**Background**

Riggers move machine tools and presses inside halls on passive skates, hauled by a forklift or winch. That takes room the halls seldom have, and puts people close to the load. They need a battery-driven, radio-controlled rotating machinery skate. It goes under one end of a jacked-up machine while passive skates carry the other end. It then tows the whole and can take a new heading underneath.

**Goals**

- Carry 10 t and tow 20 t in all.
- Turn on the spot to any heading with 10 t on it, while the load stands still.
- Travel at 8 m/min or more, but never above walking pace.
- Work three hours on a charge, pulling half the time.
- Obey a handset from 30 m. Stops on the handset and within reach on both sides, to performance level d of ISO 13849-1.
- With a flat battery, it can be freed by hand under its load and winched out.

**Constraints**

- At most 200 mm high under the load, 700 mm wide and 900 mm long, with everything stowed on it.
- At most 160 kg.
- The machine's bed or foot is flat and at least 150 mm across.
- Indoor concrete floors: level, dry, dusty, with rises of up to 1.5 mm and the odd dropped nut.
- Riggers bring M12 eye bolts for lifting and a 2 t shackle with a 16 mm pin for winching.
- 400 a year, at a factory cost of no more than €5,000 each.
- The maker is a mid-sized machine builder with machining, sheet-metal, welding and coating shops. It has regular suppliers of castings, forgings, extrusions, mouldings, gears, heat treatment, electronics and standard drives.

# The design

**What 20 t asks of two drives**

Rolling resistance on concrete is 2 to 3% of the weight: 196 kN gives 4 to 6 kN. A 48 V, 750 W motor gives 2.4 N·m at 3,000 rpm. Through 128:1 at 85% that is 260 N·m at a wheel. Two 135 mm wheels then pull 2 × 260 / 0.0675 = 7.7 kN, and twice that for a start. Speed is 3,000 / 128 × π × 0.135 = 9.9 m/min.

**Turning without tearing the floor**

A free disc carries the load, and a speed difference between the sides turns the chassis below it. The tread's scrub sets the torque. With four 90 mm wheels on one axle line and a friction of 0.5, the moment is 0.5 × 100 kN × 90 mm / 4 = 1.1 kN·m. Driven wheels 374 mm apart need about 200 N·m a side for it. Rolling drag brings that near the rated 260. At a friction of 1.0 it stays inside the 520 peak.

| Choice | Taken | Rejected, and why |
|---|---|---|
| Heading | Free disc, two drives | Powered slewing: a third motor, against the cost aim |
| Axles | One line | Two lines 140 mm apart: 0.5 × 100 kN × 70 mm of side scrub, about 630 N·m a side |
| Wheels | Outer driven, inner free | One 180 mm roller a side: about 560 N·m |
| Motors | One ahead of the axle, one behind | End to end: 2 × 278 mm plus 73.5 mm of gears and cover a side, 703 mm before any clearance |
| Disc bearing | Needle thrust bearings and a pin | Slewing ring: dearer |
| Frame | Welded plate | Casting: pattern cost, and the same boring afterwards |
| Cells | Lithium, 12.6 kg | Lead: about 80 kg for the same energy, over the mass limit |

One axle line needs the load to hold the chassis level. The peak pull of 15.4 kN at 179 mm height shifts the load's centre by 15.4 × 179 / 98 = 28 mm. That stays inside a 150 mm bed and inside the 160 mm bore of the main race.

Below about 4 t the shift passes the edge of such a bed, and a stall at peak pull could tip the chassis. A steel pad under each frame end catches it. The pads clear the floor by 6 mm, like the gear shoes. At 10 t the treads take 1.6 mm of that and a rise 1.5, which leaves 2.9. The pad's edge lies 227 mm from the axle, so the chassis leans by 6 / 227, or 1.5°, before it lands.

The free wheels are 1.5 mm smaller in diameter, so the driven ones take more of the load. I estimate 36 kN on a driven wheel and 14 kN on a free one at 10 t, still to be tested.

**From motor to tread**

The bought gearhead is 64:1. It must give 2.4 × 64 × 0.9 = 138 N·m, or twice that at peak, and is rated for 190 and 380. A module 3 train of 18, 26 and 36 teeth adds 2:1 and bridges from motor to wheel. The pinion's far end runs in a bearing in the outer plate, so the gearhead's shaft is not overhung.

- **Idler:** tooth force at peak is 520 / 0.054 = 9.6 kN. Two meshes load the needle bearing with 19 kN; its static rating is 59 kN.
- **Wheel bearings:** the worst case is a side's whole 50 kN on the driven wheel at peak torque. The bearing beside the gear takes 50 × 23/49 + 9.6 × 88/49 = 41 kN, about 42 with the horizontal forces. Its rating is 90 kN.
- **Axle:** 40 mm, fixed, and held by three plates. The outer plate's 26.5 kN at 63 mm gives 26,500 × 63 / 6,280 = 266 MPa, well under the yield of tempered 42CrMo4.

**Teeth 10.5 mm off the floor**

The wheel gear's tips run low enough to hit a dropped nut. A wear-plate shoe closes them off, with a milled trough for the teeth. It clears the floor by 6 mm empty, and by an estimated 4.4 mm at 10 t. A sheet guard keeps grease from the tread.

**A turntable in 29 mm**

From deck top to load is 29 mm. The 160 × 200 race takes tilt; a 65 × 90 race supports the disc's middle. A 40 mm pin in a bronze bush takes the pull: 15.4 kN over 40 × 10 mm is about 38 MPa. A 12 mm steel block with 3 mm of rubber meets the machine.

**The battery box ahead**

The 540 mm pack lies crosswise, because lengthwise it would break the 900 mm limit. The box runs on four casters and hangs on four rubber mounts. The mounts let the chassis sink on its treads without crushing the casters.

**Stopping it, and moving it dead**

The stop chain is wires and contacts only. It runs through the power button, a mushroom stop on each side and the receiver's two relays to the spring-applied brakes. It goes on through the brakes' release switches to the contactor coil and the driver's enable line. The processor cannot power any of these past an open contact.

One lever on the right lifts both brakes by cable: 300 N × 8 / 72 = 33 N at its tip, before friction. The deck's tongue takes the shackle, at 15.4 kN / (16 × 10) = 96 MPa under the pin.

The riggers' eyes screw upright into four threads near the deck's corners. In the side plates they would be pulled across their threads. Deck and a welded boss below it give 10 + 8 = 18 mm of thread. The eyes must come out again before the skate goes under its load.

Power and control leads leave the box through a well under its floor and enter the front bay by a slot. Leads to the rear bay pass a 40 mm tunnel between the inner plates, away from the gears. The aerial stands outside the steel. Nothing crosses the turntable.

**Materials and processes at 400 a year**

| Pieces | Material | Process, and what it asks |
|---|---|---|
| Deck, frame plates | S355, 10 mm | Laser-cut, tabbed, welded; shaft seats finished after welding |
| Wheel cores | S355 | Turned; both bearings enter from one end |
| Treads | TPU | Moulded on the core in two shots, since one 15 mm wall would void |
| Gears | 16MnCr5 | Hobbed, carburised; bores ground |
| Axles, pins | 42CrMo4 | Turned, ground |
| Gear shoes | Wear steel 450 HB, 12 mm | Laser-cut; trough milled |
| End pads | S355, 10 mm | Laser-cut, countersunk |
| Load disc | C45 | Laser-cut blank, turned; race seats milled |
| Bush, idler spacers | Phosphor bronze | Turned |
| Covers, pans, guards | DC01, 1.5 and 2 mm | Laser-cut, bent where needed |
| Tray floor and back | S235, 4 mm | Laser-cut, welded |

Welded gaps vary, so each wheel and idler gets a shim of 1 to 3 mm picked at assembly. The left side is the right side turned half round, so both use the same drive pieces.

**Assembly and service**

1. Weld the frame, bore it, tap the threads for the eyes and coat it.
2. Fit the gearmotors, then the wheels from below, and push the axles in from the sides.
3. Fit idlers, keepers, pinions and shoes.
4. Fit the turntable, then the pans with the electronics, and the end pads below them.
5. Hang the box, plug in its leads and fit the side covers. Clamp in and connect the pack, then fit the box's cover.

With a side cover off, the gears can be greased and the sockets reached. A driven wheel comes out below, with its guard, but only after end pad, pan, shoe, keeper, pinion, idler and axle.

**Against the brief**

| Target | Verdict |
|---|---|
| Carry 10 t | Axle, wheel bearings and idler bearings hold by calculation; turntable, deck and treads to be tested |
| Tow 20 t | Met by calculation: 7.7 kN against 6 |
| Turn on the spot | Met by calculation; above a friction of about 0.5 it takes more than rated torque, and at 1.0 nearly the peak |
| Speed | Met at 48 V: 9.9 m/min against 8, and far below a walker's 80; on a nearly empty pack to be tested: at 39 V it falls to about 8.0, so the pack may have to cut off earlier |
| Three hours | To be tested: 2,880 Wh / 940 W = 3.1 h at half duty and 80% motor efficiency; brakes, coil and lamps bring that to 3.0, so the draw at 6 kN is to be worked out |
| 30 m radio | To be tested |
| Stops, level d | Receiver relays are rated for it; the whole chain is to be assessed, and so is the reach to the side stops under a wide bed, at every heading |
| Free by hand, winch out | Lever and tongue provided; hand force to be tested |
| Height, width, length | Met: 179 of 200, 636 of 700 over the stop heads, 778 of 900 mm with the handset parked |
| 160 kg | Estimated at 125 to 140 kg; to be weighed |
| Bed of 150 mm | Met at 10 t by calculation: 28 mm shift, inside the half width of 75. Below about 4 t, a stall at peak pull could tip the chassis until an end pad lands, at 1.5°; to be tested, also in reverse, where the box's rubber mounts must give about 6 mm |
| 1.5 mm rises | Loaded: to be tested. Empty: missed; above about 0.75 mm under a free wheel, a driven one can lift. The free wheels must come down below 135 − 2 × 1.5 = 132 mm, by the treads' tolerance and wear; wheel loads and shoe clearance then need a new estimate, and the driven treads a test at a side's whole 50 kN. Even at 132 mm I estimate 46 kN on a driven wheel at 10 t, instead of 36, so that test comes first |
| Dropped nuts | To be tested |
| Dusty floors | Not shown: the wheel bearings are sealed, but the vents and the thrust bearings are open; filters and a seal round the disc are to be worked out |
| Eye bolts, shackle | Both fit; the eyes stand upright, with the centre of mass between them; lifting is to be tested |
| €5,000 | Not costed, so pieces and bought units must be priced before release; the free disc, needle bearings, welded frame and shared drive pieces serve it |

Three weak spots stay open. There is no rocker to even out the wheels, so the free wheels' new diameter must keep the driven ones on the floor. The shoes and end pads run low, and their height must be set again with those wheels. The motor bays have vents but no fan; a heat sum at rated pull must show whether they need one.

The model that follows doesn't have the free wheels below 132 mm yet, and they hold up its release.

design.py (build123d, millimetres) builds the pieces and their assembly, and ends with product, the parts list, where each made piece names the folder of its shop programs. Its other words: bodies: what moves as one, the first standing still; joins: how the copies of a body hold; joints: a tree, each at 0 in the pose drawn; after: joints that move first; holds_by: the pair that keeps a setting, or hand, or load; stops: copies that meet at the end of a range; couples: gears, screws, belts and cables; followers: pushed along until they touch; rolls: how it runs on the floor; cables: drawn only; order: each copy with the way it comes from, and how far; show: about six seconds of the product at work; along: threaded on before the wire is fixed; pushed: stays until it is moved on; carries: the load of its use; yearly: how many are made in a year; spec: the ratings, loads, sizes and flows of such a product; drives: what moves each axis; tools: tool points with their payload; unit: two parts of one bought reducer or screw. Part 1 of 4:

FILE: design.py
"""Radio-controlled machinery skate: carries 10 t on a turntable and tows 20 t. The battery box is at -y; the origin lies on the floor under the turntable."""
import math

from build123d import *


# ---- Chassis: tabbed and welded plate. The left side is the right side turned half round.
PLATE = 10
HALF_LENGTH = 222
FRAME_LOW = 18  # underside of the plates
DECK_LOW = 140
DECK_HALF, DECK_CORNER = 163, 12
TOW_HOLE, TOW_EDGE, TOW_ROOT, TOW_TIP = 18, 28, 100, 60  # the deck's tongue takes a 2 t shackle on the middle line: 96 MPa under its 16 mm pin at the peak pull of 15.4 kN
COVER_T, COVER_HALF, COVER_TOP, COVER_LOW, COVER_INNER = 1.5, 294, 139, 20, 153
COVER_SCREW_X, COVER_SCREW_Z = 234, 40
STEP_X = 150  # the plates step down here for the side covers
INNER_X, MIDDLE_X, MOTOR_PLATE_X, OUTER_X, CROSS_Y = 26, 130, 222, 271, 72  # near faces of the plates
TAB, TAB_Z, TAB_PLAY = 40, 90, 0.2
BRIDGE_Z = 112  # a cross plate bridges the idler from here up
VENT, VENT_PITCH, VENT_Z, VENT_COUNT = (10, 64), 22, 92, 13  # slots in the end plates cool the bays
WINDOW, WINDOW_AT = (104, 62), (-146, 61)  # in the outer plate, behind the side cover's skirt: air for the bay
BOSS_D, BOSS_L, EYE_D, EYE_PITCH = 26, 8, 12, (266, 376)  # for a rigger's M12 eyes, to lift the bare skate: upright threads, tapped through deck and boss after welding, with the centre of mass between them
SEAL_W, SEAL_T = 10, 1.5  # foam tape between side cover and deck
TUNNEL_D, TUNNEL_Z = 40, 46  # cable way between the inner plates
PAN_T, PAN_SCREW_X = 2, (-205, -90, 180)
END_PAD, END_PAD_SCREW_X = (80, 20), (-20, 20)  # under each end plate and its pan, as high off the floor as the gear shoes
DRAIN_D, DRAINS = 8, [(-140, 110), (-140, 185), (100, 110)]
EDGE_THREAD = 12  # depth of the M5 holes in the plates' edges
END_Y = HALF_LENGTH - PLATE
DECK_TOP = DECK_LOW + PLATE
SEAT_Z = COVER_TOP - COVER_T

# ---- Wheels
# The outer wheel of each side is driven. The inner one runs free, so that each finds its own speed in a turn.
# The free wheels are the smaller: empty, the skate stands on the driven ones alone. At 10 t the 15 mm treads give 1.6 mm, and a driven wheel carries 36 kN, a free one 14.
# With a rise of 1, 1.5 or 2 mm under a free wheel, its driven neighbour keeps 23, 16 or 9 kN; towing 20 t needs 6.
WHEEL_D, FREE_D, WHEEL_W, WHEEL_GAP = 135, 133.5, 90, 2  # WHEEL_GAP: from the middle plate
CORE_D, CORE_BOSS_D, CORE_BOSS, CORE_HOLE = 105, 84, 7, 50
CORE_RELIEF_D, CORE_LAND = 86, 4  # the core is hollowed between its bearings
UNDERTREAD_D, TREAD_EDGE, TREAD_TAPER = 120, 0.5, 0.1  # a tread is moulded in two shots, since a wall over 8 mm would void
WHEEL_BEARING = (40, 80, 28)  # BS2-2208-2RS, spherical rollers: C0 90 kN against 42 kN beside the gear, at peak torque with a whole side's load on one wheel
IDLER_BEARING = (25, 42, 30)  # NA 6905 needle bearing: C0 59 kN against 19 kN at peak torque
PINION_BEARING = (40, 62, 12)  # 6908-2RS: C0 10 kN against 6 kN at peak torque
GRIP, SLIDE = 0.02, 0.02  # on diameter: a bearing in its M7 bore or on its k5 journal; a g6 shaft in its bearing
JOURNAL = (25, 12)  # the axle's inner end; its seat is drilled and reamed after welding, through a guide sleeve in the other two seats
SEAT_RELIEF = (43, 3)  # behind the middle plate's seat: the boring head runs out here
BEARING_Z, BEARING_SPAN = 8, 21  # first bearing from the core's mouth; room between the two
CLIP_GROOVE_D, CLIP_GROOVE_W, CLIP_T = 83.5, 2.65, 2.5  # DIN 472 for an 80 bore
SPACER_PLAY, PILOT_PLAY, END_FLOAT = 0.2, 0.6, 0.6  # each spacer lies in a bore of its wheel, which holds it in line for the axle
SLEEVE_BORE, SLEEVE_RIB, SPACER_FLANGE, SPACER_NECK = 73, 4, 5, 54
# Each wheel and idler has one shim DIN 988, picked from 1 to 3 mm to suit the gap between its welded plates and leave 0.2 to 0.7 of float. It lies in a recess of its spacer.
SHIM, SHIM_RECESS, WHEEL_SHIM, IDLER_SHIM = 2, 0.8, (40, 50), (25, 35)
GEAR_CIRCLE, GEAR_SCREWS, PIN_D, PIN_L = 64, 6, 8, 30
KEEPER_T, KEEPER_H, KEEPER_PLAY, KEEPER_SCREW_Y = 4, 40, 0.4, (36, 62)
AXLE_NOTCH, PIN_NOTCH, SHAFT_END = 6, 4, 9  # depth of the keeper's notches; what stands out of the outer plate
CENTRE_HOLE = 4  # depth of the 60 degree centres in the shafts' ends
AXLE_Z = WHEEL_D / 2
OUTER_FACE = OUTER_X + PLATE
AXLE_L = OUTER_FACE + SHAFT_END - INNER_X
FREE_X, DRIVEN_X = MIDDLE_X - WHEEL_GAP, MIDDLE_X + PLATE + WHEEL_GAP  # the wheels' mouths
BEARING_FLOOR = BEARING_Z + 2 * WHEEL_BEARING[2] + BEARING_SPAN
SPACER_D = CORE_HOLE - PILOT_PLAY
SHORT_SPACER = FREE_X - BEARING_FLOOR - INNER_X - PLATE - END_FLOAT
LONG_SPACER = OUTER_X - END_FLOAT - DRIVEN_X - BEARING_FLOOR

# ---- Gear train, 2:1 after the 64:1 gearhead; it is greased from above with the side cover off
MODULE, PRESSURE_ANGLE, BACKLASH = 3, 20, 0.1  # BACKLASH comes off each gear
PINION_TEETH, IDLER_TEETH, GEAR_TEETH = 18, 26, 36
GEAR_W, PINION_W = 30, 32
GEAR_PILOT, GEAR_WELL_D, GEAR_WELL = 2, 80, 9
IDLER_HUB_D, IDLER_HUB, IDLER_SPACER_D, IDLER_SPIGOT = 52, 2, 48, 1.8  # bronze spacers in the idler's bore take its thrust and keep its grease in
MOTOR_RISE = 9  # degrees from the idler up to the pinion
SPLINES, SHAFT_D, SPLINE_D, SPLINE_W = 6, 23, 28, 6  # ISO 14 spline 6 x 23 x 28, centred on its ground bore: 75 MPa on the flanks at peak torque
SPLINE_PLAY, SPLINE_CLEAR, SPLINE_CORNER = 0.06, 0.8, 0.5
WASHER_D, WASHER_T, PINION_SHOULDER = 45, 4, 2
GUARD_T, GUARD_GAP, GUARD_HALF, GUARD_TOP = 1.5, 2, 70, 136.5  # a wall between tread and teeth, and a roof over the wheel gear
GUARD_FLANGE, GUARD_SCREWS, CLINCH_D = (90, 20), [(-34, 125), (34, 125)], 6.4
TONGUE_Y, TONGUE = 60, (6.2, 5)  # two tongues hold the wall's foot in the shoe
SHOE_T, SHOE_HALF, SHOE_X, SHOE_EAR_Y, SHOE_SINK = 12, 86, (218, 285), 52, 13.6  # a solid shoe under the wheel gear bears on outer, cross and motor plate
TROUGH, TROUGH_CORNER, TIP_GAP, SHOE_SCREW_Y, SHOE_THREAD = (34, 72), 7, 1.5, 50, 16
GEAR_X = DRIVEN_X + WHEEL_W + CORE_BOSS - GEAR_PILOT
PINION_X = GEAR_X - (PINION_W - GEAR_W) / 2
PINION_L = PINION_W + PINION_SHOULDER + PINION_BEARING[2]
IDLER_Y = MODULE * (GEAR_TEETH + IDLER_TEETH) / 2
PINION_Y = IDLER_Y + MODULE * (IDLER_TEETH + PINION_TEETH) / 2 * math.cos(math.radians(MOTOR_RISE))
PINION_Z = AXLE_Z + MODULE * (IDLER_TEETH + PINION_TEETH) / 2 * math.sin(math.radians(MOTOR_RISE))
IDLER_PIN_X = MOTOR_PLATE_X + 1
IDLER_PIN_L = OUTER_FACE + SHAFT_END - IDLER_PIN_X
IDLER_SPACER = OUTER_X - END_FLOAT / 2 - GEAR_X - GEAR_W - IDLER_HUB
GUARD_X, SHOE_Z = GEAR_X - GUARD_GAP - GUARD_T, FRAME_LOW - SHOE_T
TROUGH_X, TROUGH_FLOOR = GEAR_X - TIP_GAP + TROUGH[0] / 2, AXLE_Z - MODULE * (GEAR_TEETH / 2 + 1) - TIP_GAP - SHOE_Z
SHOE_SCREWS = [(x, s * y) for x, y in ((OUTER_X + PLATE / 2, SHOE_SCREW_Y), (MOTOR_PLATE_X + PLATE / 2, CROSS_Y + PLATE / 2)) for s in (1, -1)]
TONGUES = [(GUARD_X + GUARD_T / 2, s * TONGUE_Y) for s in (1, -1)]

# ---- Braked planetary gearmotor with the 104 mm square flange: four M8 on a 100 circle
FLANGE, FLANGE_CIRCLE, PILOT_D, PILOT, ACCESS_D = 104, 100, 60, 8, 22
FACING_D, FACING_DEPTH, RING_T = 99, 1.5, 3  # the flange bears on a ring, in a seat that is back-faced after welding in one holding with the bores
GEARHEAD_L, MOTOR_L, BRAKE_L, BRAKE_D, GEARHEAD_RATIO = 110, 115, 45, 80, 64
MOTOR_LEAD = 36  # the leads leave the end bell this far out and up
RELEASE_AT, RELEASE_ARM, RELEASE_TURN = 22, 49, 10  # the brake's release yoke: from the motor's end, out to its cable, degrees
FLANGE_PITCH = FLANGE_CIRCLE * math.cos(math.radians(45))
FLANGE_X = MOTOR_PLATE_X + FACING_DEPTH - RING_T

# ---- One lever on the right side, just behind the box, lifts both brakes by Bowden cables: 150 N each over 8.5 mm, about 45 N at its tip
LEVER_Y, LEVER_Z, LEVER_L, LEVER_PIVOT, LEVER_CRANK, LEVER_TURN = -135, 116, 72, 14, 8, 90  # LEVER_PIVOT: out from the outer plate; LEVER_CRANK: from the pivot to the wires
LEVER_BASE, LEVER_BASE_AT, LEVER_SCREWS = (54, 20, 3), 11, (16, 31)  # along the plate from the pivot
BOWDEN_D, BOWDEN_BEND, BOWDEN_PITCH, BOWDEN_SLOT = 5, 25, 9, (20, 10)
BOWDEN_HOLE, BOWDEN_Z = 12, 118  # in the cross plates
SKIRT_SLOT, SKIRT_SLOT_Y = (118, 24), -152  # the lever stands through the right cover; on the left the slot is a hand hold

# ---- Turntable
DISC_D, DISC_T, DISC_TOP, DISC_EDGE = 290, 13, 165, 1.5
DISC_GROOVES, GROOVE_W, GROOVE_DEPTH = (242, 264), 3, 1
PAD_D, BLOCK_T, PAD_T, PAD_SEAT = 220, 12, 3, 1  # a steel block faced with thin rubber: the load holds the single-axle chassis level through it
OUTER_RACE, INNER_RACE = (160, 200, 5), (65, 90, 3)  # AXK 160200 takes the tilt; AXK 6590, over the inner plates, takes a foot that stands in the middle
RACE_PLAY, RACE_WASHER, RACE_SEAT = 0.4, 1, 1  # AS washers in milled seats
PIVOT_D, PIVOT_PLAY, PIVOT_SEAT_D, PIVOT_HEAD_D, PIVOT_HEAD, PIVOT_PRESS = 40, 0.05, 42, 50, 3, 0.07
BUSH_D, BUSH_PRESS, BUSH_PLAY, BUSH_FLANGE = 45, 0.08, 0.04, 1.2  # the bore closes by the press; the flange centres the inner cage
RETAINER_D, RETAINER_T, LIFT_PLAY, PIVOT_THREAD = 50, 5, 1, 14
RETAINER_SCREWS = [(0, -10), (0, 10)]  # two, so that the turning disc cannot undo them
HOLD_D, DECK_HOLD, DISC_HOLD = 6.8, (212, 100), 120  # holes that hold deck and disc on the mill; the deck's drain it over the wheels, the disc's are then tapped for the block
DISC_LOW = DISC_TOP - DISC_T
RACE_Z = DECK_TOP - RACE_SEAT
DISC_SEATS = {race: RACE_Z + 2 * RACE_WASHER + race[2] - DISC_LOW for race in (OUTER_RACE, INNER_RACE)}
BUSH_BORE, BUSH_FLANGE_D = PIVOT_D + BUSH_PRESS + BUSH_PLAY, INNER_RACE[0] - RACE_PLAY
PIVOT_Z = DECK_LOW - LIFT_PLAY
PIVOT_L = DISC_TOP - PAD_SEAT - PIVOT_Z

# ---- Battery box. Its pieces have their origin on the floor under the middle of the tray's front wall.
BOX_Y, BOX_DEPTH, WALL_HALF = -456, 214, 307.5  # the pack and the row of switchgear set the depth
FLOOR_Z, FLOOR_T, FLOOR_LIP = 47, 4, 4.5
WALL_T, WALL_TOP, BACK_T, BACK_TOP = 2, 96, 4, 143
LID_T, LID_PLAY, LID_SIDE_PLAY, LID_LOW, LID_CREASE, LID_TOP, LID_LEAN = 1.5, 0.5, 1, 81, 100, 145, 11
LID_OVERHANG, HINGE_X, HINGE_L, HINGE_GAP = 2, 250, 20, 0.5  # the cover swings on two welded hinges behind the tray
BARREL_D, EYE_BAR, HINGE_PIN, HINGE_PLAY = 10, 9, 5, 0.2  # the pin is tight in the tray's barrel and free in the cover's eye
LID_NOTCH_HALF, LID_NOTCH_CORNER, LID_NOTCH_TOP = 110, 13, 116
PANEL_T, PANEL_HALF, PANEL_LOW, PANEL_TOP, PANEL_PROUD, PANEL_ROOF = 1.5, 96.5, 41.5, 114.5, 10, 16
PANEL_FACET, PANEL_SHOULDER = 36, 50  # degrees that the sides turn back and the top corners turn down
PANEL_HOLE_D, PANEL_HOLE_AT = 3, (-5, 49)
METER_X, METER_Z, METER_BEZEL, METER_CUT = -29, 78, (60, 32), (58.5, 28.5)
BUTTON_X, BUTTON_D = 51, 16
LAMP_X, LAMP_Z, LAMP_D, LAMP_THREAD, LAMP_NOTCH_D = 146, 73, 21, 10, 19
LATCH_X, LATCH_SCREW_Z, CATCH_RIVET_X, CATCH_RIVET_Z = 197, (60, 72), 8, 93.5
LATCH_PIVOT, CLAW_PIVOT = (-8, 69), (-7, 57)  # y from the wall and z; the claw's pin lies past centre
LATCH_OPEN, CLAW_PLAY, CLAW_OPEN, LID_OPEN = 55, 2, 130, 125  # degrees; the open cover leans on the deck
CASTER_D, CASTER_W, CASTER_TRAIL, CASTER_PLATE, CASTER_HOLES = 38, 20, 12, (50, 42), (38, 30)
CASTERS = [(284, 22), (-284, 22), (141, 100), (-141, 100)]
CASTER_STOP, CASTER_STOP_GAP = (17, 32), 0.5  # a pad under the floor, inboard of each front caster; it ends ahead of the switchgear's screws
WELL_T, WELL_LOW, WELL_FRONT, WELL_REAR, WELL_HALF, WELL_TAPER = 2, 19, 30, 184, 122, 15  # the taper clears the rear casters
SKID_HALF, SKID_LOW, SKID_SLOPE, SKID_L, RUNNER_X, RUNNER_W, RUNNER_T = 72, 12, 30, 110, 36, 23, 1.5
ROCKER_X, ROCKER_CUT, CHARGE_X, CHARGE_CUT, PORT_Z = -17, (19.2, 13), 11, (18.2, 12.2), 34
FEED_X, FEED_Z, FEED_SLOT = (42, 53, 64), 35.5, (44, 17)  # control, minus and plus cable on their way to the chassis; their plugs pass the slots
HATCH_X, HATCH_Y = (-40, 72), (36, 150)  # opening from the tray into the well
MOUNT_X, MOUNT_Z, MOUNT_D = 170, (67, 120), 30  # rubber mounts let the box float on its casters
PACK, PACK_Y = (540, 142, 83), 131  # its 21700 cells stand in holders, in seven staggered rows, with the protection board at one end
FOAM_T, FOAM_SQUEEZE, FOAM_X, FOAM_W, FOAM_DEPTH, FOAM_CORNER = 5, 1.5, 190, 90, 110, 5
CLAMP_T, CLAMP_REACH, CLAMP_FOOT, CLAMP_SCREW_X, CLAMP_SCREW_PITCH, BUFFER_PITCH = 2, 24, 28, 289, 106, 100
CLAMP_GAP = 88  # its two feet straddle the stop's pocket
CLAMP_SLOT, CLAMP_PLAY = 8.5, 0.5  # each clamp is pushed up to the pack before it is screwed down
POSTS, POST_D, POST_CAP = [(x, 53) for x in (-210, -80, 80, 210)], 10, 3  # posts and the tray's back carry a foot on the cover, clear of the pack
ROW_Y, EAR_T, POST_Z = 34, 4, 20  # the switchgear stands in a row ahead of the pack
FUSE_X, CONTACTOR_X, STRIP_X, SHUNT_Y, PACK_SOCKET = -77, 110, 194, 108, (-150, 51, 72)
EARS = {"fuse": [(-29, 0), (29, 0)], "contactor": [(-27, 0), (27, 0)], "strip": [(-44, 0), (44, 0)]}
FUSE_POSTS, CONTACTOR_POSTS, CONTACTOR_H, STRIP_PITCH = 15, 9, 52, 7
WAYS = ["plus", "fused", "on", "minus", "stops", "stop", "ready", "coil", "12 V", "lights", "lamp return"]  # of the terminal strip; its fuse joins the first two
POCKET_T, POCKET_Z, POCKET_SILL, POCKET_TOP = 1.5, 73, 55, 93  # switches sit in pockets in the box's sides
ISOLATOR_POCKET = (285, 33, 44)  # x, y and width, on the left
STOP_POCKET = (295.5, PACK_Y, 80)  # an emergency stop on each side: its head stands 8 mm proud of the cover, with 24 mm for the fingers before and behind it
STOP_D, STOP_L, STOP_HEAD, STOP_HIGH = 22, 20, 32, 21
KNOB_D, KNOB_H, ISOLATOR_BODY, ISOLATOR_SCREWS = 26, 22, (36, 42), [(-12, -13), (12, 13)]
ISOLATOR_POSTS, ISOLATOR_POST_Z = [(30, -10), (30, 10)], 24
FLOOR_TOP = FLOOR_Z + FLOOR_T
LID_HALF = WALL_HALF + LID_SIDE_PLAY + LID_T
LID_FRONT = -LID_PLAY - LID_T
HINGE_Y, HINGE_Z = BOX_DEPTH + BARREL_D / 2, LID_TOP - LID_T - EYE_BAR / 2
PACK_Z = FLOOR_TOP + FOAM_T - FOAM_SQUEEZE
MOUNT_L = -HALF_LENGTH - BOX_Y - BOX_DEPTH
GEAR_ROW = {"fuse": FUSE_X, "contactor": CONTACTOR_X, "strip": STRIP_X}

# ---- Electrics in the chassis. All sockets look up, all but the receiver's outboard of the deck, and are reached with a side cover off
DRIVER, DRIVER_AT, DRIVER_HOLES, DRIVER_BASE, DRIVER_FINS = (124, 112, 38), (186, -147), (152, 96), 3, (44, 28)
PHASE_PORTS, SIGNAL_PORTS, POWER_PORT = [(185, -116), (228, -190)], [(228, -104), (228, -130), (228, -156)], (185, -184.5)  # x and y
BOARD, BOARD_T, BOARD_CORNER, BOARD_AT, STANDOFF = (120, 90), 1.6, 3, (-221, 147), 10
BOARD_POSTS = [(x, y) for x in (-55, 0, 55) for y in (-40, 40)]
SOCKETS = {"box": (52, -12), "driver": (52, 20), "left brake": (14, -38), "right brake": (36, -38), "receiver": (-22, 24)}
RECEIVER, RECEIVER_AT, RECEIVER_EARS = (96, 54, 37), (-112, 175), [(-54, 0), (54, 0)]
RECEIVER_PORT, RECEIVER_AERIAL = (-34, -8), (-34, 14)  # from its middle
AERIAL_X, AERIAL_Z, AERIAL_D = -205, 100, 12
COUPLING_AT, COUPLING = (-160, 101), (14, 10, 22)  # y and z on the outer plate: here the control cable parts from the box
HANDSET, HANDSET_Z, STICK_X, MAGNET = (150, 70, 40), 58, 45, (30, 5)  # the operator carries the handset; between jobs it sticks to the rear plate
STUD_D, STANDOFF_D = 4, 4.2
PAN_Z = FRAME_LOW - PAN_T

LOW = (Align.CENTER, Align.CENTER, Align.MIN)
CUT = Mode.SUBTRACT
PITCH = {3: 0.5, 4: 0.7, 5: 0.8, 6: 1, 8: 1.25, 12: 1.75}
CLEAR, COVER_HOLE = {4: 4.5, 5: 5.5, 6: 6.6, 8: 9}, 6.5  # covers and pans meet M5 threads in a weldment
POINT, RUN_OUT, LEAD_IN = 0.3, 3, 0.5  # a 118 degree drill's point, in diameters; tap drill beyond its thread; chamfer of a bore
PANEL_PLAY, RIVET_HOLE = 0.5, 3.2  # round a panel part's thread; for a 3 mm rivet
EDGE_BREAK, GROOVE_BREAK = 0.5, 0.3  # chamfers where a hand meets the deck, the end plates and the disc's rings
BRUSHED = 0.3  # sheet that is too large for the tumbler has its edges brushed round in the flat; they are drawn square
RELIEF, SEAM = 0.5, 0.2  # a bend stops short of a corner; the gap in a welded corner


def sin(degrees):
    return math.sin(math.radians(degrees))


def cos(degrees):
    return math.cos(math.radians(degrees))


def tan(degrees):
    return math.tan(math.radians(degrees))


def grid(width, depth, x=0, y=0):
    return [(x + i * width / 2, y + j * depth / 2) for i, j in ((-1, -1), (1, -1), (1, 1), (-1, 1))]


def ring(diameter, count, start=0):
    return [(diameter / 2 * cos(start + 360 * k / count), diameter / 2 * sin(start + 360 * k / count)) for k in range(count)]


def both_sides(half):
    """A symmetric outline from its right half."""
    return [*half, *((-x, y) for x, y in reversed(half))]


# ---------------------------------------------------------------- Features


def rod(d, z0, z1, mode=Mode.ADD):
    with Locations((0, 0, z0)):
        Cylinder(d / 2, z1 - z0, align=LOW, mode=mode)


def block(width, depth, z0, z1, mode=Mode.ADD):
    with Locations((0, 0, z0)):
        Box(width, depth, z1 - z0, align=LOW, mode=mode)


def outline(points, plane=Plane.XY):
    with BuildSketch(plane) as sketch:
        turn = sum(a[0] * b[1] - a[1] * b[0] for a, b in zip(points, [*points[1:], points[0]]))
        Polygon(*(points if turn > 0 else points[::-1]), align=None)
    return sketch.sketch


def corners(profile):
    """(r, z) points of a half section that is given as (diameter, z) or (diameter, z, chamfer)."""
    points, out = [Vector(p[0] / 2, p[1]) for p in profile], []
    for k, (p, here) in enumerate(zip(profile, points)):
        ends = [here + (points[n % len(points)] - here).normalized() * p[2] for n in (k - 1, k + 1)] if len(p) > 2 else [here]
        out += [(round(e.X, 4), round(e.Y, 4)) for e in ends]
    return out


def turned(profile, mode=Mode.ADD):
    revolve(outline(corners(profile), Plane.XZ), Axis.Z, mode=mode)


def circle(part, d, z):
    return next(e for e in part.edges().filter_by(GeomType.CIRCLE) if math.isclose(2 * e.radius, d) and math.isclose(e.arc_center.Z, z))


def tube(bore, outside, length, edge=0.3):
    return [(bore, 0, edge), (outside, 0, edge), (outside, length, edge), (bore, length, edge)]


def drilled(d, depth):
    rod(d, 0, depth, CUT)
    with Locations((0, 0, depth)):
        Cone(d / 2, 0, POINT * d, align=LOW, mode=CUT)


def blind_thread(at, way, d=5, depth=EDGE_THREAD):
    with Locations(Plane(at, z_dir=way)):
        rod(d, 0, depth, CUT)
        drilled(round(d - PITCH[d], 1), depth + RUN_OUT)


def lead_in(part, *bores):
    """Chamfers the mouths of bores in a plate's upper face."""
    chamfer([circle(part, d, PLATE) for d in bores], LEAD_IN)


def setback(angle, t):
    """From the sharp corner of a sheet's drawn face to the start of its bend; the inner radius is one thickness."""
    return (2 * t if angle > 0 else t) * tan(abs(angle) / 2)


def wall(plane, points, t):
    extrude(outline(points, plane), t, dir=plane.z_dir)


def bend(plane, a, b, angle, t):
    """Bends a wall along its sharp corner a-b, the wall lying to the right; a positive angle folds toward its thickness.
    Returns the plane of the next wall: origin in the middle of a-b, x along it, y away from the bend."""
    a, b = plane.from_local_coords(a), plane.from_local_coords(b)
    corner = Plane((a + b) / 2, (b - a).normalized(), plane.z_dir)
    start = corner.from_local_coords((0, -setback(angle, t)))
    section = outline(grid((b - a).length, t, 0, t / 2), Plane(start, corner.x_dir, -corner.y_dir))
    revolve(section, Axis(start + corner.z_dir * (2 * t if angle > 0 else -t), corner.x_dir * math.copysign(1, angle)), abs(angle))
    return Plane(corner.origin, corner.x_dir, corner.z_dir * cos(angle) - corner.y_dir * sin(angle))


def teeth(count):
    """Involute spur gear with a tooth on +x."""
    pitch = MODULE * count / 2
    base, tip, root = pitch * cos(PRESSURE_ANGLE), pitch + MODULE, pitch - 1.25 * MODULE
    involute = lambda r: math.tan(math.acos(base / r)) - math.acos(base / r)
    half = lambda r: math.degrees((math.pi * MODULE / 2 - BACKLASH) / (2 * pitch) + involute(pitch) - involute(r))
    start = max(base, pitch - 0.8 * MODULE)
    flank = [(r, half(r)) for r in (start + (tip - start) * f for f in (0, 0.08, 0.3, 0.6, 1))]
    foot = [*((root + up, 180 / count - math.degrees(gap / root)) for up, gap in ((0, 0.6), (0.45, 1.3))), flank[0]]  # the fillet that the hob's tip leaves
    with BuildSketch() as sketch:
        with BuildLine():
            for k in range(count):
                at = lambda r, a: (r * cos(a + 360 * k / count), r * sin(a + 360 * k / count))
                for side in (-1, 1):
                    Spline(*(at(r, side * a) for r, a in flank))
                    ThreePointArc(*(at(r, side * a) for r, a in foot))
                ThreePointArc(at(tip, -half(tip)), at(tip, 0), at(tip, half(tip)))
                Line(at(*foot[0]), at(root, 360 / count - foot[0][1]))
        make_face()
    return sketch.sketch


# ---------------------------------------------------------------- Frame
# Lengthwise plates are drawn with x to the rear, crosswise plates with x to the right, but the front plate with x to the left; y is the height above the floor.

FLANGE_SCREWS = grid(FLANGE_PITCH, FLANGE_PITCH, PINION_Y, PINION_Z)
PAN_SCREWS = [(x, y) for y in (CROSS_Y + PLATE / 2, END_Y + PLATE / 2) for x in PAN_SCREW_X]
END_PAD_SCREWS = [(x, END_Y + PLATE / 2) for x in END_PAD_SCREW_X]
DRIVER_STUDS, BOARD_STANDOFFS = grid(*DRIVER_HOLES, -DRIVER_AT[0], -DRIVER_AT[1]), [(BOARD_AT[0] + y, BOARD_AT[1] - x) for x, y in BOARD_POSTS]
DECK_HOLES, DISC_HOLES = grid(*DECK_HOLD), ring(DISC_HOLD, 4)
MOUNTS = [(x, z) for x in (MOUNT_X, -MOUNT_X) for z in MOUNT_Z]
BOSSES = grid(*EYE_PITCH)
LEVER_HOLES = [(LEVER_Y + u, LEVER_Z) for u in LEVER_SCREWS]
RECEIVER_STUDS = [(RECEIVER_AT[0] + x, RECEIVER_AT[1] + y) for x, y in RECEIVER_EARS]
OUTER_THREADS = [((y, FRAME_LOW, PLATE / 2), (0, 1, 0)) for _, y in SHOE_SCREWS[:2]]  # of the shoe's screws
MOTOR_THREAD = ((SHOE_SCREWS[2][1], FRAME_LOW, PLATE / 2), (0, 1, 0))
CROSS_THREAD = ((-SHOE_SCREWS[3][0], FRAME_LOW, PLATE / 2), (0, 1, 0))


def tabs(*places):
    with Locations(*((x, TAB_Z) for x in places)):
        Rectangle(PLATE, TAB)


def slots(*places):
    with Locations(*((x, TAB_Z) for x in places)):
        Rectangle(PLATE + TAB_PLAY, TAB + TAB_PLAY, mode=CUT)


def holes(d, *places):
    with Locations(*places):
        Circle(d / 2, mode=CUT)


def race_seat(race, z0, z1):
    inner, outer = race[0] - RACE_PLAY, race[1] + RACE_PLAY
    turned([(inner, z0), (outer, z0), (outer, z1), (inner, z1)], CUT)


def deck_plate():
    with BuildPart() as part:
        with BuildSketch() as sketch:
            RectangleRounded(2 * DECK_HALF, 2 * HALF_LENGTH, DECK_CORNER)
            Polygon(*both_sides([(TOW_ROOT / 2, HALF_LENGTH), (TOW_TIP / 2, HALF_LENGTH + 2 * TOW_EDGE)]), align=None)
            fillet([v for v in sketch.vertices() if abs(v.X) < TOW_ROOT], 20)
            holes(TOW_HOLE, (0, HALF_LENGTH + TOW_EDGE))
            holes(BUSH_D, (0, 0))
            holes(HOLD_D, *DECK_HOLES)
            holes(EYE_D, *BOSSES)
        extrude(amount=PLATE)
    return part.part


def make_deck():
    plate = deck_plate()
    with BuildPart() as part:
        add(plate)
        faces = part.faces().filter_by(Axis.Z)
        chamfer([*(edge for face in faces for edge in face.outer_wire().edges()), *(circle(part, TOW_HOLE, z) for z in (0, PLATE))], EDGE_BREAK)
        for race in DISC_SEATS:
            race_seat(race, PLATE - RACE_SEAT, PLATE)
        lead_in(part, BUSH_D)
    return part.part


def axle_plate(bore):
    with BuildPart() as part:
        with BuildSketch():
            Polygon(*both_sides([(CROSS_Y, FRAME_LOW), (CROSS_Y, DECK_LOW)]), align=None)
            tabs(-CROSS_Y - PLATE / 2, CROSS_Y + PLATE / 2)
            holes(bore, (0, AXLE_Z))
        extrude(amount=PLATE)
        lead_in(part, bore)
    return part.part


def make_inner_plate():
    return axle_plate(JOURNAL[0])


def make_middle_plate():
    """Carries the axle between its two wheels, straight under the deck."""
    plate = axle_plate(WHEEL_BEARING[0])
    with BuildPart() as part:
        add(plate)
        with Locations((0, AXLE_Z)):
            rod(SEAT_RELIEF[0], 0, SEAT_RELIEF[1], CUT)
    return part.part


def make_outer_plate():
    with BuildPart() as part:
        with BuildSketch():
            Polygon(*both_sides([(END_Y, FRAME_LOW), (END_Y, SEAT_Z)]), align=None)
            tabs(-END_Y - PLATE / 2, END_Y + PLATE / 2)
            slots(-CROSS_Y - PLATE / 2)
            with Locations((CROSS_Y + PLATE / 2, BRIDGE_Z)):
                Rectangle(PLATE + TAB_PLAY, SEAT_Z, align=(Align.CENTER, Align.MIN), mode=CUT)
            with Locations(WINDOW_AT):
                RectangleRounded(*WINDOW, 15, mode=CUT)
            holes(WHEEL_BEARING[0], (0, AXLE_Z))
            holes(IDLER_BEARING[0], (IDLER_Y, AXLE_Z))
            holes(PINION_BEARING[1], (PINION_Y, PINION_Z))
            holes(8, *((y, AXLE_Z) for y in KEEPER_SCREW_Y))
            holes(COVER_HOLE, *GUARD_SCREWS)
            holes(5, *LEVER_HOLES)
            with Locations((LEVER_Y - LEVER_CRANK, LEVER_Z)):
                SlotOverall(*BOWDEN_SLOT, rotation=90, mode=CUT)
            holes(ACCESS_D, *FLANGE_SCREWS)  # the gearhead's screws pass here
        extrude(amount=PLATE)
        lead_in(part, WHEEL_BEARING[0], IDLER_BEARING[0], PINION_BEARING[1])
        for at, way in OUTER_THREADS:
            blind_thread(at, way, 6, SHOE_THREAD)
    return part.part


BOSS_PROFILE = [(0, 0), (BOSS_D, 0, 0.5), (BOSS_D, BOSS_L, 0.5), (0, BOSS_L)]


def make_lifting_boss():
    with BuildPart() as part:
        turned(BOSS_PROFILE)
        rod(EYE_D, 0, BOSS_L, CUT)
    return part.part


def motor_plate():
    notch = CROSS_Y + PLATE + TAB_PLAY
    with BuildPart() as part:
        with BuildSketch():
            Polygon((CROSS_Y, FRAME_LOW), (END_Y, FRAME_LOW), (END_Y, SEAT_Z), (notch, SEAT_Z), (notch, BRIDGE_Z), (CROSS_Y, BRIDGE_Z), align=None)
            tabs(END_Y + PLATE / 2)
            holes(IDLER_BEARING[0], (IDLER_Y, AXLE_Z))
            holes(PILOT_D, (PINION_Y, PINION_Z))
        extrude(amount=PLATE)
        lead_in(part, IDLER_BEARING[0])
        with Locations(*((y, z, PLATE) for y, z in FLANGE_SCREWS)):
            CounterSinkHole(CLEAR[8] / 2, 9, counter_sink_angle=90)
    return part.part


def make_motor_plate():
    plate = motor_plate()
    with BuildPart() as part:
        add(plate)
        with Locations((PINION_Y, PINION_Z)):
            rod(FACING_D, 0, FACING_DEPTH, CUT)
        blind_thread(*MOTOR_THREAD, 6, SHOE_THREAD)
    return part.part


def make_flange_ring():
    """Lies in the motor plate's faced seat, and holds the gearhead's square flange clear of the unmachined plate."""
    with BuildPart() as part:
        with BuildSketch():
            Circle((FACING_D - 1) / 2)
            holes(PILOT_D + 0.4, (0, 0))
            holes(CLEAR[8], *grid(FLANGE_PITCH, FLANGE_PITCH))
        extrude(amount=RING_T)
    return part.part


def make_cross_plate():
    with BuildPart() as part:
        with BuildSketch():
            Polygon((-OUTER_X, FRAME_LOW), (MOTOR_PLATE_X, FRAME_LOW), (MOTOR_PLATE_X, BRIDGE_Z), (OUTER_FACE, BRIDGE_Z), (OUTER_FACE, SEAT_Z),
                    *both_sides([(STEP_X, SEAT_Z), (STEP_X, DECK_LOW)]), (-OUTER_X, SEAT_Z), align=None)
            tabs(-OUTER_X - PLATE / 2)
            slots(*(s * (x + PLATE / 2) for s in (1, -1) for x in (INNER_X, MIDDLE_X)))
            holes(TUNNEL_D, (0, TUNNEL_Z))
            holes(BOWDEN_HOLE, (0, BOWDEN_Z))
        extrude(amount=PLATE)
        for x in PAN_SCREW_X:
            blind_thread((x, FRAME_LOW, PLATE / 2), (0, 1, 0))
        blind_thread(*CROSS_THREAD, 6, SHOE_THREAD)
    return part.part


END_HALF = COVER_HALF - COVER_T
END_THREADS = [*(((x, FRAME_LOW, PLATE / 2), (0, 1, 0)) for x in PAN_SCREW_X),
               *(((s * COVER_SCREW_X, SEAT_Z, PLATE / 2), (0, -1, 0)) for s in (1, -1)),
               *(((s * END_HALF, COVER_SCREW_Z, PLATE / 2), (-s, 0, 0)) for s in (1, -1))]


def end_plate(bores, feed=None):
    with BuildPart() as part:
        with BuildSketch():
            Polygon(*both_sides([(END_HALF, FRAME_LOW), (END_HALF, SEAT_Z - 2), (END_HALF - 2, SEAT_Z), (STEP_X, SEAT_Z), (STEP_X, DECK_LOW)]), align=None)
            slots(-OUTER_X - PLATE / 2, MOTOR_PLATE_X + PLATE / 2, OUTER_X + PLATE / 2)
            with Locations((0, VENT_Z)):
                with GridLocations(VENT_PITCH, 0, VENT_COUNT, 1):
                    SlotOverall(VENT[1], VENT[0], rotation=90, mode=CUT)
            for d, place in bores:
                holes(d, place)
            if feed:
                with Locations(feed):
                    SlotOverall(*FEED_SLOT, mode=CUT)
        extrude(amount=PLATE)
        for at, way in END_THREADS:
            blind_thread(at, way)
        for x in END_PAD_SCREW_X:
            blind_thread((x, FRAME_LOW, PLATE / 2), (0, 1, 0), 6, SHOE_THREAD)
    return part.part


def front_plate():
    return end_plate([(8, at) for at in MOUNTS], (-FEED_X[1], FEED_Z))


def rear_plate():
    return end_plate([(AERIAL_D + PANEL_PLAY, (AERIAL_X, AERIAL_Z))])


def chamfered(plate):
    """An end plate with the outline and the vents of its outer face chamfered."""
    with BuildPart() as part:
        add(plate)
        face = part.faces().sort_by(Axis.Z)[0]
        vents = face.inner_wires().filter_by(lambda wire: abs(wire.bounding_box().size.Y - VENT[1]) < 0.1)
        chamfer([edge for wire in (face.outer_wire(), *vents) for edge in wire.edges()], EDGE_BREAK)
    return part.part


def make_front_plate():
    return chamfered(front_plate())


def make_rear_plate():
    return chamfered(rear_plate())


def make_side_cover():
    """Origin on the top face, on the skate's middle line. The inner edge slides under the deck."""
    t, back = COVER_T, setback(90, COVER_T)
    top, screw_y = Plane((0, 0, 0), (1, 0, 0), (0, 0, -1)), END_Y + PLATE / 2
    with BuildPart() as part:
        wall(top, [(x, y) for x, y in ((COVER_INNER, -HALF_LENGTH), (COVER_HALF - back, -HALF_LENGTH), (COVER_HALF - back, HALF_LENGTH), (COVER_INNER, HALF_LENGTH))], t)
        skirt = bend(top, (COVER_HALF, HALF_LENGTH), (COVER_HALF, -HALF_LENGTH), 90, t)
        wall(skirt, both_sides([(HALF_LENGTH, back), (HALF_LENGTH, COVER_TOP - COVER_LOW)]), t)
        for y in (-screw_y, screw_y):
            with Locations(top.shift_origin((COVER_SCREW_X, y, 0)), skirt.shift_origin((COVER_HALF, y, COVER_SCREW_Z - COVER_TOP))):
                rod(COVER_HOLE, 0, t, CUT)
        with BuildSketch(skirt.shift_origin((COVER_HALF, SKIRT_SLOT_Y, LEVER_Z - COVER_TOP))):
            RectangleRounded(*SKIRT_SLOT, 3)
        extrude(amount=t, mode=CUT)
    return part.part


def make_gear_guard():
    """Shuts the gears off from the tread. It goes over the wheel's boss before the gear does, and comes into the frame with the wheel."""
    t, back, base = GUARD_T, setback(90, GUARD_T), Plane.YZ.offset(GUARD_X)
    span, half, foot = OUTER_X - GUARD_X, GUARD_FLANGE[0] / 2, FRAME_LOW + SEAM
    near, far, tip = TONGUE_Y - TONGUE[0] / 2, TONGUE_Y + TONGUE[0] / 2, foot - TONGUE[1]
    with BuildPart() as part:
        tongue = [(near, foot), (near, tip + 2), (near + 1.5, tip), (far - 1.5, tip), (far, tip + 2), (far, foot)]
        wall(base, both_sides([*tongue, (GUARD_HALF, foot), (GUARD_HALF, GUARD_TOP - back)]), t)
        roof = bend(base, (-GUARD_HALF, GUARD_TOP), (GUARD_HALF, GUARD_TOP), 90, t)
        wall(roof, both_sides([(GUARD_HALF, back), (GUARD_HALF, 0.7 * span), (half, span - back)]), t)
        wall(bend(roof, (-half, span), (half, span), 90, t), both_sides([(half, back), (half, GUARD_FLANGE[1])]), t)
        with BuildSketch(base):
            for y, d in ((0, CORE_BOSS_D), (IDLER_Y, IDLER_HUB_D)):
                with Locations((y, AXLE_Z)):
                    Circle(d / 2 + GUARD_GAP)
        extrude(amount=t, mode=CUT)
        with BuildSketch(Plane.YZ.offset(OUTER_X)):
            with Locations((0, AXLE_Z)):
                Circle(tip_d(GEAR_TEETH) / 2 + TIP_GAP)
            with Locations(*GUARD_SCREWS):
                Circle(CLINCH_D / 2)
        extrude(amount=-t, mode=CUT)
    return part.part


def shoe_plate():
    with BuildPart() as part:
        with BuildSketch() as sketch:
            half = [(SHOE_X[1], SHOE_HALF), (SHOE_X[0], SHOE_HALF), (SHOE_X[0], SHOE_EAR_Y), (GUARD_X, SHOE_EAR_Y)]
            Polygon(*half, *((x, -y) for x, y in reversed(half)), align=None)
            fillet(sketch.vertices(), 3)
            holes(CLEAR[6], *SHOE_SCREWS, *TONGUES)
        extrude(amount=SHOE_T)
    return part.part


def make_gear_shoe():
    """Its square ends push aside, or stall on, what would not pass under it, so the skate cannot climb onto a nut or an anchor."""
    plate = shoe_plate()
    with BuildPart() as part:
        add(plate)
        with BuildSketch(Plane.XY.offset(SHOE_T)):
            with Locations((TROUGH_X, 0)):
                RectangleRounded(*TROUGH, TROUGH_CORNER)
        extrude(amount=TROUGH_FLOOR - SHOE_T, mode=CUT)
        with Locations(*(Plane((x, y, 0), z_dir=(0, 0, -1)) for x, y in SHOE_SCREWS)):
            CounterSinkHole(CLEAR[6] / 2, SHOE_SINK / 2, counter_sink_angle=90)
    return part.part


def make_end_pad():
    """Catches the chassis when a stall at peak pull tips it under a light load."""
    with BuildPart() as part:
        with BuildSketch():
            RectangleRounded(*END_PAD, 3)
        extrude(amount=SHOE_T - PAN_T)
        with Locations(*(Plane((x, 0, 0), z_dir=(0, 0, -1)) for x in END_PAD_SCREW_X)):
            CounterSinkHole(CLEAR[6] / 2, SHOE_SINK / 2, counter_sink_angle=90)
    return part.part


def pan(*fixings):
    """Floor of a motor bay; the gear shoes close its two inner corners."""
    with BuildPart() as part:
        with BuildSketch():
            with Locations((0, (CROSS_Y + HALF_LENGTH) / 2)):
                RectangleRounded(2 * OUTER_FACE, HALF_LENGTH - CROSS_Y, 3)
            with Locations(*((s * sum(SHOE_X) / 2, 0) for s in (1, -1))):
                RectangleRounded(SHOE_X[1] - SHOE_X[0] + 1, 2 * SHOE_HALF + 1, 3, mode=CUT)
            holes(COVER_HOLE, *PAN_SCREWS)
            holes(DRAIN_D, *DRAINS)
            holes(CLEAR[6], *END_PAD_SCREWS)
            for d, places in fixings:
                holes(d, *places)
        extrude(amount=PAN_T)
    return part.part


def make_front_pan():
    return pan((STUD_D, DRIVER_STUDS))


def make_rear_pan():
    return pan((STANDOFF_D, BOARD_STANDOFFS), (STUD_D, RECEIVER_STUDS))


# ---------------------------------------------------------------- Wheels and gears

CORE_SEAT, RELIEF_Z = WHEEL_BEARING[1] - GRIP, (BEARING_Z + WHEEL_BEARING[2] + CORE_LAND, BEARING_FLOOR - WHEEL_BEARING[2] - CORE_LAND)
CORE_RIM = [(CORE_SEAT, 0, 1), (CORE_D, 0, 0.5), (CORE_D, WHEEL_W, 0.5)]
CORE_FLOOR = [(CORE_HOLE, BEARING_FLOOR + 1), (SLEEVE_BORE, BEARING_FLOOR + 1), (SLEEVE_BORE, BEARING_FLOOR), (CORE_SEAT, BEARING_FLOOR)]
CORE_PROFILE = [*CORE_RIM, (CORE_BOSS_D - 0.04, WHEEL_W), (CORE_BOSS_D - 0.04, WHEEL_W + CORE_BOSS, 0.5), (CORE_HOLE, WHEEL_W + CORE_BOSS, 0.5), *CORE_FLOOR]
FREE_PROFILE = [*CORE_RIM, (CORE_HOLE, WHEEL_W, 0.5), *CORE_FLOOR]
GEAR_HOLES, GEAR_PINS = ring(GEAR_CIRCLE, GEAR_SCREWS), ring(GEAR_CIRCLE, 2, 90)


def core(profile):
    """Both bearings go in at the mouth, z = 0. The rim is knurled to key the tread."""
    turned(profile)
    rod(CLIP_GROOVE_D, BEARING_Z - CLIP_GROOVE_W, BEARING_Z, CUT)
    rod(CORE_RELIEF_D, *RELIEF_Z, CUT)


def make_wheel_core():
    with BuildPart() as part:
        core(CORE_PROFILE)
        with Locations(*GEAR_HOLES, *GEAR_PINS):
            rod(8, BEARING_FLOOR + 1, WHEEL_W + CORE_BOSS, CUT)
    return part.part


def make_free_core():
    with BuildPart() as part:
        core(FREE_PROFILE)
    return part.part


def tread_layer(inner, outer):
    """Half section; the sides lean in from the core's rim."""
    side = lambda d: TREAD_EDGE + TREAD_TAPER * (d - CORE_D) / 2
    return [(inner, side(inner)), (outer, side(outer)), (outer, WHEEL_W - side(outer)), (inner, WHEEL_W - side(inner))]


def make_undertread():
    return revolved(tread_layer(CORE_D, UNDERTREAD_D))


def tread(d):
    with BuildPart() as part:
        turned(tread_layer(UNDERTREAD_D, d))
        fillet(part.edges().filter_by(GeomType.CIRCLE).filter_by(lambda e: e.radius > UNDERTREAD_D / 2 + 1), 1.5)
    return part.part


def make_tread():
    return tread(WHEEL_D)

def make_free_tread():
    return tread(FREE_D)


def shaft_profile(d, length, journal=None):
    """journal: diameter and length of a thinner inner end."""
    mouth = 2 * CENTRE_HOLE * tan(30)
    end = [(journal[0] - SLIDE, 0, 1), (journal[0] - SLIDE, journal[1], 1), (d - SLIDE, journal[1], 1)] if journal else [(d - SLIDE, 0, 1)]
    return [(0, CENTRE_HOLE), (mouth, 0), *end, (d - SLIDE, length, 1), (mouth, length), (0, length - CENTRE_HOLE)]


def kept_shaft(d, length, notch, journal=None):
    """A fixed shaft; the keeper enters a notch on its +x side."""
    with BuildPart() as part:
        turned(shaft_profile(d, length, journal))
        with Locations((d - notch, 0)):
            block(d, d, length - SHAFT_END, length - SHAFT_END + KEEPER_T + KEEPER_PLAY, CUT)
    return part.part


def make_axle():
    return kept_shaft(WHEEL_BEARING[0], AXLE_L, AXLE_NOTCH, JOURNAL)


def make_idler_pin():
    return kept_shaft(IDLER_BEARING[0], IDLER_PIN_L, PIN_NOTCH)


def make_keeper():
    """One plate between axle and idler pin keeps both from turning and from sliding out."""
    near, far = WHEEL_BEARING[0] / 2 - AXLE_NOTCH + KEEPER_PLAY, IDLER_Y - IDLER_BEARING[0] / 2 + PIN_NOTCH - KEEPER_PLAY
    with BuildPart() as part:
        with BuildSketch():
            with Locations(((near + far) / 2, 0)):
                RectangleRounded(far - near, KEEPER_H, 2)
            holes(CLEAR[8], *((y, 0) for y in KEEPER_SCREW_Y))
        extrude(amount=KEEPER_T)
    return part.part


def flanged(bore, neck, flange, thick, length, edge=0.3):
    return [(bore, 0, edge), (flange, 0, edge), (flange, thick, edge), (neck, thick), (neck, length, edge), (bore, length, edge)]


def recessed(profile, shim, z):
    """Sinks the seat of a shim into a ring's end at height z."""
    d, floor = shim[1] + 0.3, z - SHIM_RECESS if z else SHIM_RECESS
    seat = [(d, z), (d, floor), (profile[0][0], floor, 0.2)]
    return [*profile[:-1], *seat] if z else [*seat[::-1], *profile[1:]]


MOUTH_SPACER = WHEEL_GAP + BEARING_Z - SHIM + SHIM_RECESS
SPACER_BORE, RIB_Z = WHEEL_BEARING[0] + SPACER_PLAY, ((BEARING_SPAN - SLEEVE_RIB) / 2, (BEARING_SPAN + SLEEVE_RIB) / 2)
RINGS = {"short spacer": tube(SPACER_BORE, SPACER_D, SHORT_SPACER),
         "long spacer": tube(SPACER_BORE, SPACER_D, LONG_SPACER),
         "bearing spacer": tube(SPACER_BORE, SPACER_D, BEARING_SPAN),
         "mouth spacer": recessed(flanged(SPACER_BORE, SPACER_NECK, WHEEL_BEARING[1] - PILOT_PLAY, SPACER_FLANGE, MOUTH_SPACER), WHEEL_SHIM, MOUTH_SPACER),
         "bearing sleeve": [*tube(SLEEVE_BORE, WHEEL_BEARING[1] - SPACER_PLAY, BEARING_SPAN), (SLEEVE_BORE, RIB_Z[1]), (CORE_HOLE, RIB_Z[1], 0.5), (CORE_HOLE, RIB_Z[0], 0.5), (SLEEVE_BORE, RIB_Z[0])],
         "idler spacer": recessed(flanged(IDLER_BEARING[0] + SPACER_PLAY, IDLER_BEARING[1] - SPACER_PLAY, IDLER_SPACER_D, IDLER_SPACER, IDLER_SPACER + IDLER_SPIGOT, 0.2), IDLER_SHIM, 0),
         "pinion washer": tube(CLEAR[8], WASHER_D, WASHER_T)}


def revolved(profile):
    with BuildPart() as part:
        turned(profile)
    return part.part


def make_short_spacer():
    return revolved(RINGS["short spacer"])


def make_long_spacer():
    return revolved(RINGS["long spacer"])


def make_bearing_spacer():
    return revolved(RINGS["bearing spacer"])


def make_mouth_spacer():
    return revolved(RINGS["mouth spacer"])


def make_bearing_sleeve():
    return revolved(RINGS["bearing sleeve"])


def make_idler_spacer():
    return revolved(RINGS["idler spacer"])


def make_pinion_washer():
    return revolved(RINGS["pinion washer"])


def tip_d(count):
    return MODULE * (count + 2)


def blank(count, width, rest):
    """Half section of a gear's blank: its rim from z = 0 to width, and the rest of the way round."""
    return [(tip_d(count), 0, 1), (tip_d(count), width, 1), *rest]


JOURNAL_D, JOURNAL_Z, IDLER_SEAT = PINION_BEARING[0] + GRIP, PINION_W + PINION_SHOULDER, IDLER_BEARING[1] - GRIP
SPLINE_SLOT = (SPLINE_D + SPLINE_CLEAR, SPLINE_W + SPLINE_PLAY)
PINION_PROFILE = blank(PINION_TEETH, PINION_W, [(WASHER_D, PINION_W), (WASHER_D, JOURNAL_Z), (JOURNAL_D, JOURNAL_Z), (JOURNAL_D, PINION_L, 0.5), (SHAFT_D, PINION_L, 0.5), (SHAFT_D, 0, 0.5)])
IDLER_PROFILE = blank(IDLER_TEETH, GEAR_W, [(IDLER_HUB_D, GEAR_W), (IDLER_HUB_D, GEAR_W + IDLER_HUB, 0.5), (IDLER_SEAT, GEAR_W + IDLER_HUB, 0.5),
                                            (IDLER_SEAT, -IDLER_HUB, 0.5), (IDLER_HUB_D, -IDLER_HUB, 0.5), (IDLER_HUB_D, 0)])
GEAR_PROFILE = blank(GEAR_TEETH, GEAR_W, [(GEAR_WELL_D, GEAR_W, 0.5), (GEAR_WELL_D, GEAR_W - GEAR_WELL), (CORE_HOLE, GEAR_W - GEAR_WELL),
                                          (CORE_HOLE, GEAR_PILOT), (CORE_BOSS_D, GEAR_PILOT), (CORE_BOSS_D, 0, 0.5)])


def make_pinion():
    """Its journal runs in a bearing in the outer plate, so the gearhead's shaft is not overhung."""
    with BuildPart() as part:
        turned(PINION_PROFILE)
        fillet([circle(part, WASHER_D, PINION_W), circle(part, JOURNAL_D, JOURNAL_Z)], 0.5)
        extrude(teeth(PINION_TEETH), PINION_L, dir=(0, 0, 1), mode=Mode.INTERSECT)
        with BuildSketch():
            with PolarLocations(0, SPLINES // 2, angular_range=180):
                RectangleRounded(*SPLINE_SLOT, SPLINE_CORNER)
        extrude(amount=PINION_L, mode=CUT)
    return part.part


def make_idler():
    with BuildPart() as part:
        turned(IDLER_PROFILE)
        extrude(teeth(IDLER_TEETH), GEAR_W + IDLER_HUB, dir=(0, 0, 1), both=True, mode=Mode.INTERSECT)
    return part.part


def make_wheel_gear():
    with BuildPart() as part:
        turned(GEAR_PROFILE)
        fillet(circle(part, GEAR_WELL_D, GEAR_W - GEAR_WELL), 0.5)
        extrude(teeth(GEAR_TEETH), GEAR_W, dir=(0, 0, 1), mode=Mode.INTERSECT)
        with Locations(*GEAR_HOLES):
            rod(CLEAR[8], 0, GEAR_W, CUT)
        with Locations(*GEAR_PINS):
            rod(PIN_D, 0, GEAR_W, CUT)
    return part.part


# ---------------------------------------------------------------- Turntable

DISC_PROFILE = [(PIVOT_SEAT_D, 0, 0.5), (DISC_D, 0, DISC_EDGE), (DISC_D, DISC_T, DISC_EDGE), (PAD_D + 0.5, DISC_T), (PAD_D + 0.5, DISC_T - PAD_SEAT),
                (PIVOT_HEAD_D + 0.5, DISC_T - PAD_SEAT), (PIVOT_HEAD_D + 0.5, DISC_T - PAD_SEAT - PIVOT_HEAD), (PIVOT_SEAT_D, DISC_T - PAD_SEAT - PIVOT_HEAD, 0.5)]
PIVOT_PROFILE = [(0, 0), (PIVOT_D - PIVOT_PLAY, 0, 1), (PIVOT_D - PIVOT_PLAY, DISC_LOW - PIVOT_Z), (PIVOT_SEAT_D + PIVOT_PRESS, DISC_LOW - PIVOT_Z, 0.5),
                 (PIVOT_SEAT_D + PIVOT_PRESS, PIVOT_L - PIVOT_HEAD), (PIVOT_HEAD_D, PIVOT_L - PIVOT_HEAD), (PIVOT_HEAD_D, PIVOT_L, 0.5), (0, PIVOT_L)]
BUSH_PROFILE = [(BUSH_BORE, 0, 0.5), (BUSH_D + BUSH_PRESS, 0, 0.5), (BUSH_D + BUSH_PRESS, PLATE), (BUSH_FLANGE_D, PLATE), (BUSH_FLANGE_D, PLATE + BUSH_FLANGE, 0.3), (BUSH_BORE, PLATE + BUSH_FLANGE, 0.5)]


def make_load_disc():
    with BuildPart() as part:
        turned(DISC_PROFILE)
        for race, depth in DISC_SEATS.items():
            race_seat(race, 0, depth)
        for d in DISC_GROOVES:
            with BuildSketch(Plane.XY.offset(DISC_T)):
                Circle((d + GROOVE_W) / 2)
                holes(d - GROOVE_W, (0, 0))
            extrude(amount=-GROOVE_DEPTH, mode=CUT)
            chamfer([circle(part, d + s * GROOVE_W, DISC_T) for s in (1, -1)], GROOVE_BREAK)
        with Locations(*DISC_HOLES):
            rod(8, 0, DISC_T, CUT)
    return part.part


def make_load_block():
    with BuildPart() as part:
        with BuildSketch():
            Circle(PAD_D / 2)
        extrude(amount=BLOCK_T)
        with Locations(*((x, y, BLOCK_T) for x, y in DISC_HOLES)):
            CounterSinkHole(CLEAR[8] / 2, CLEAR[8], counter_sink_angle=90)
    return part.part


def make_load_pad():
    with BuildPart() as part:
        with BuildSketch():
            Circle(PAD_D / 2)
        extrude(amount=PAD_T)
    return part.part


def make_centre_pin():
    with BuildPart() as part:
        turned(PIVOT_PROFILE)
        for x, y in RETAINER_SCREWS:
            blind_thread((x, y, 0), (0, 0, 1), 8, PIVOT_THREAD)
    return part.part


def make_retainer():
    with BuildPart() as part:
        with BuildSketch():
            Circle(RETAINER_D / 2)
            holes(CLEAR[8], *RETAINER_SCREWS)
        extrude(amount=RETAINER_T)
    return part.part


def make_pivot_bush():
    return revolved(BUSH_PROFILE)


# ---------------------------------------------------------------- Battery box

CASTER_SCREWS = [at for x, y in CASTERS for at in grid(*CASTER_HOLES, x, y)]
CLAMP_SCREWS = grid(2 * CLAMP_SCREW_X, CLAMP_SCREW_PITCH, 0, PACK_Y)
SWITCHGEAR_SCREWS = [(x + u, ROW_Y + v) for name, x in GEAR_ROW.items() for u, v in EARS[name]]
SHUNT_STUDS = [(FEED_X[1], SHUNT_Y + u) for u, _ in EARS["fuse"]]
FACING = Plane((0, 0, 0), (-1, 0, 0), (0, 1, 0))  # a wall that looks to the front: its x runs to the left, its y up
CLAMP_WEB = Plane((0, 0, 0), (0, -1, 0), (-1, 0, 0))


def side_windows(low, high):
    """Opens the sides of the box in front of the switches' pockets."""
    for s, (x, y, width) in ((-1, ISOLATOR_POCKET), (1, STOP_POCKET), (-1, STOP_POCKET)):
        with BuildSketch(Plane.YZ.offset(s * x)) as sketch:
            with Locations((y, (low + high) / 2)):
                RectangleRounded(width, high - low, 2)
        extrude(sketch.sketch, LID_HALF + 1 - x, dir=(s, 0, 0), mode=CUT)


def make_tray_floor():
    half, nose = WALL_HALF + FLOOR_LIP, PANEL_PROUD - PANEL_T
    with BuildPart() as part:
        with BuildSketch() as sketch:
            Polygon(*both_sides([(PANEL_HALF - 1, -nose), (PANEL_HALF - 1 + nose / tan(PANEL_FACET), 0), (half, 0), (half, BOX_DEPTH + FLOOR_LIP)]), align=None)
            fillet([v for v in sketch.vertices() if abs(v.X) == half], 3)
            with Locations((sum(HATCH_X) / 2, sum(HATCH_Y) / 2)):
                RectangleRounded(HATCH_X[1] - HATCH_X[0], HATCH_Y[1] - HATCH_Y[0], 5, mode=CUT)
            holes(4, *CASTER_SCREWS, *CLAMP_SCREWS, *SWITCHGEAR_SCREWS)
        extrude(amount=FLOOR_T)
    return part.part
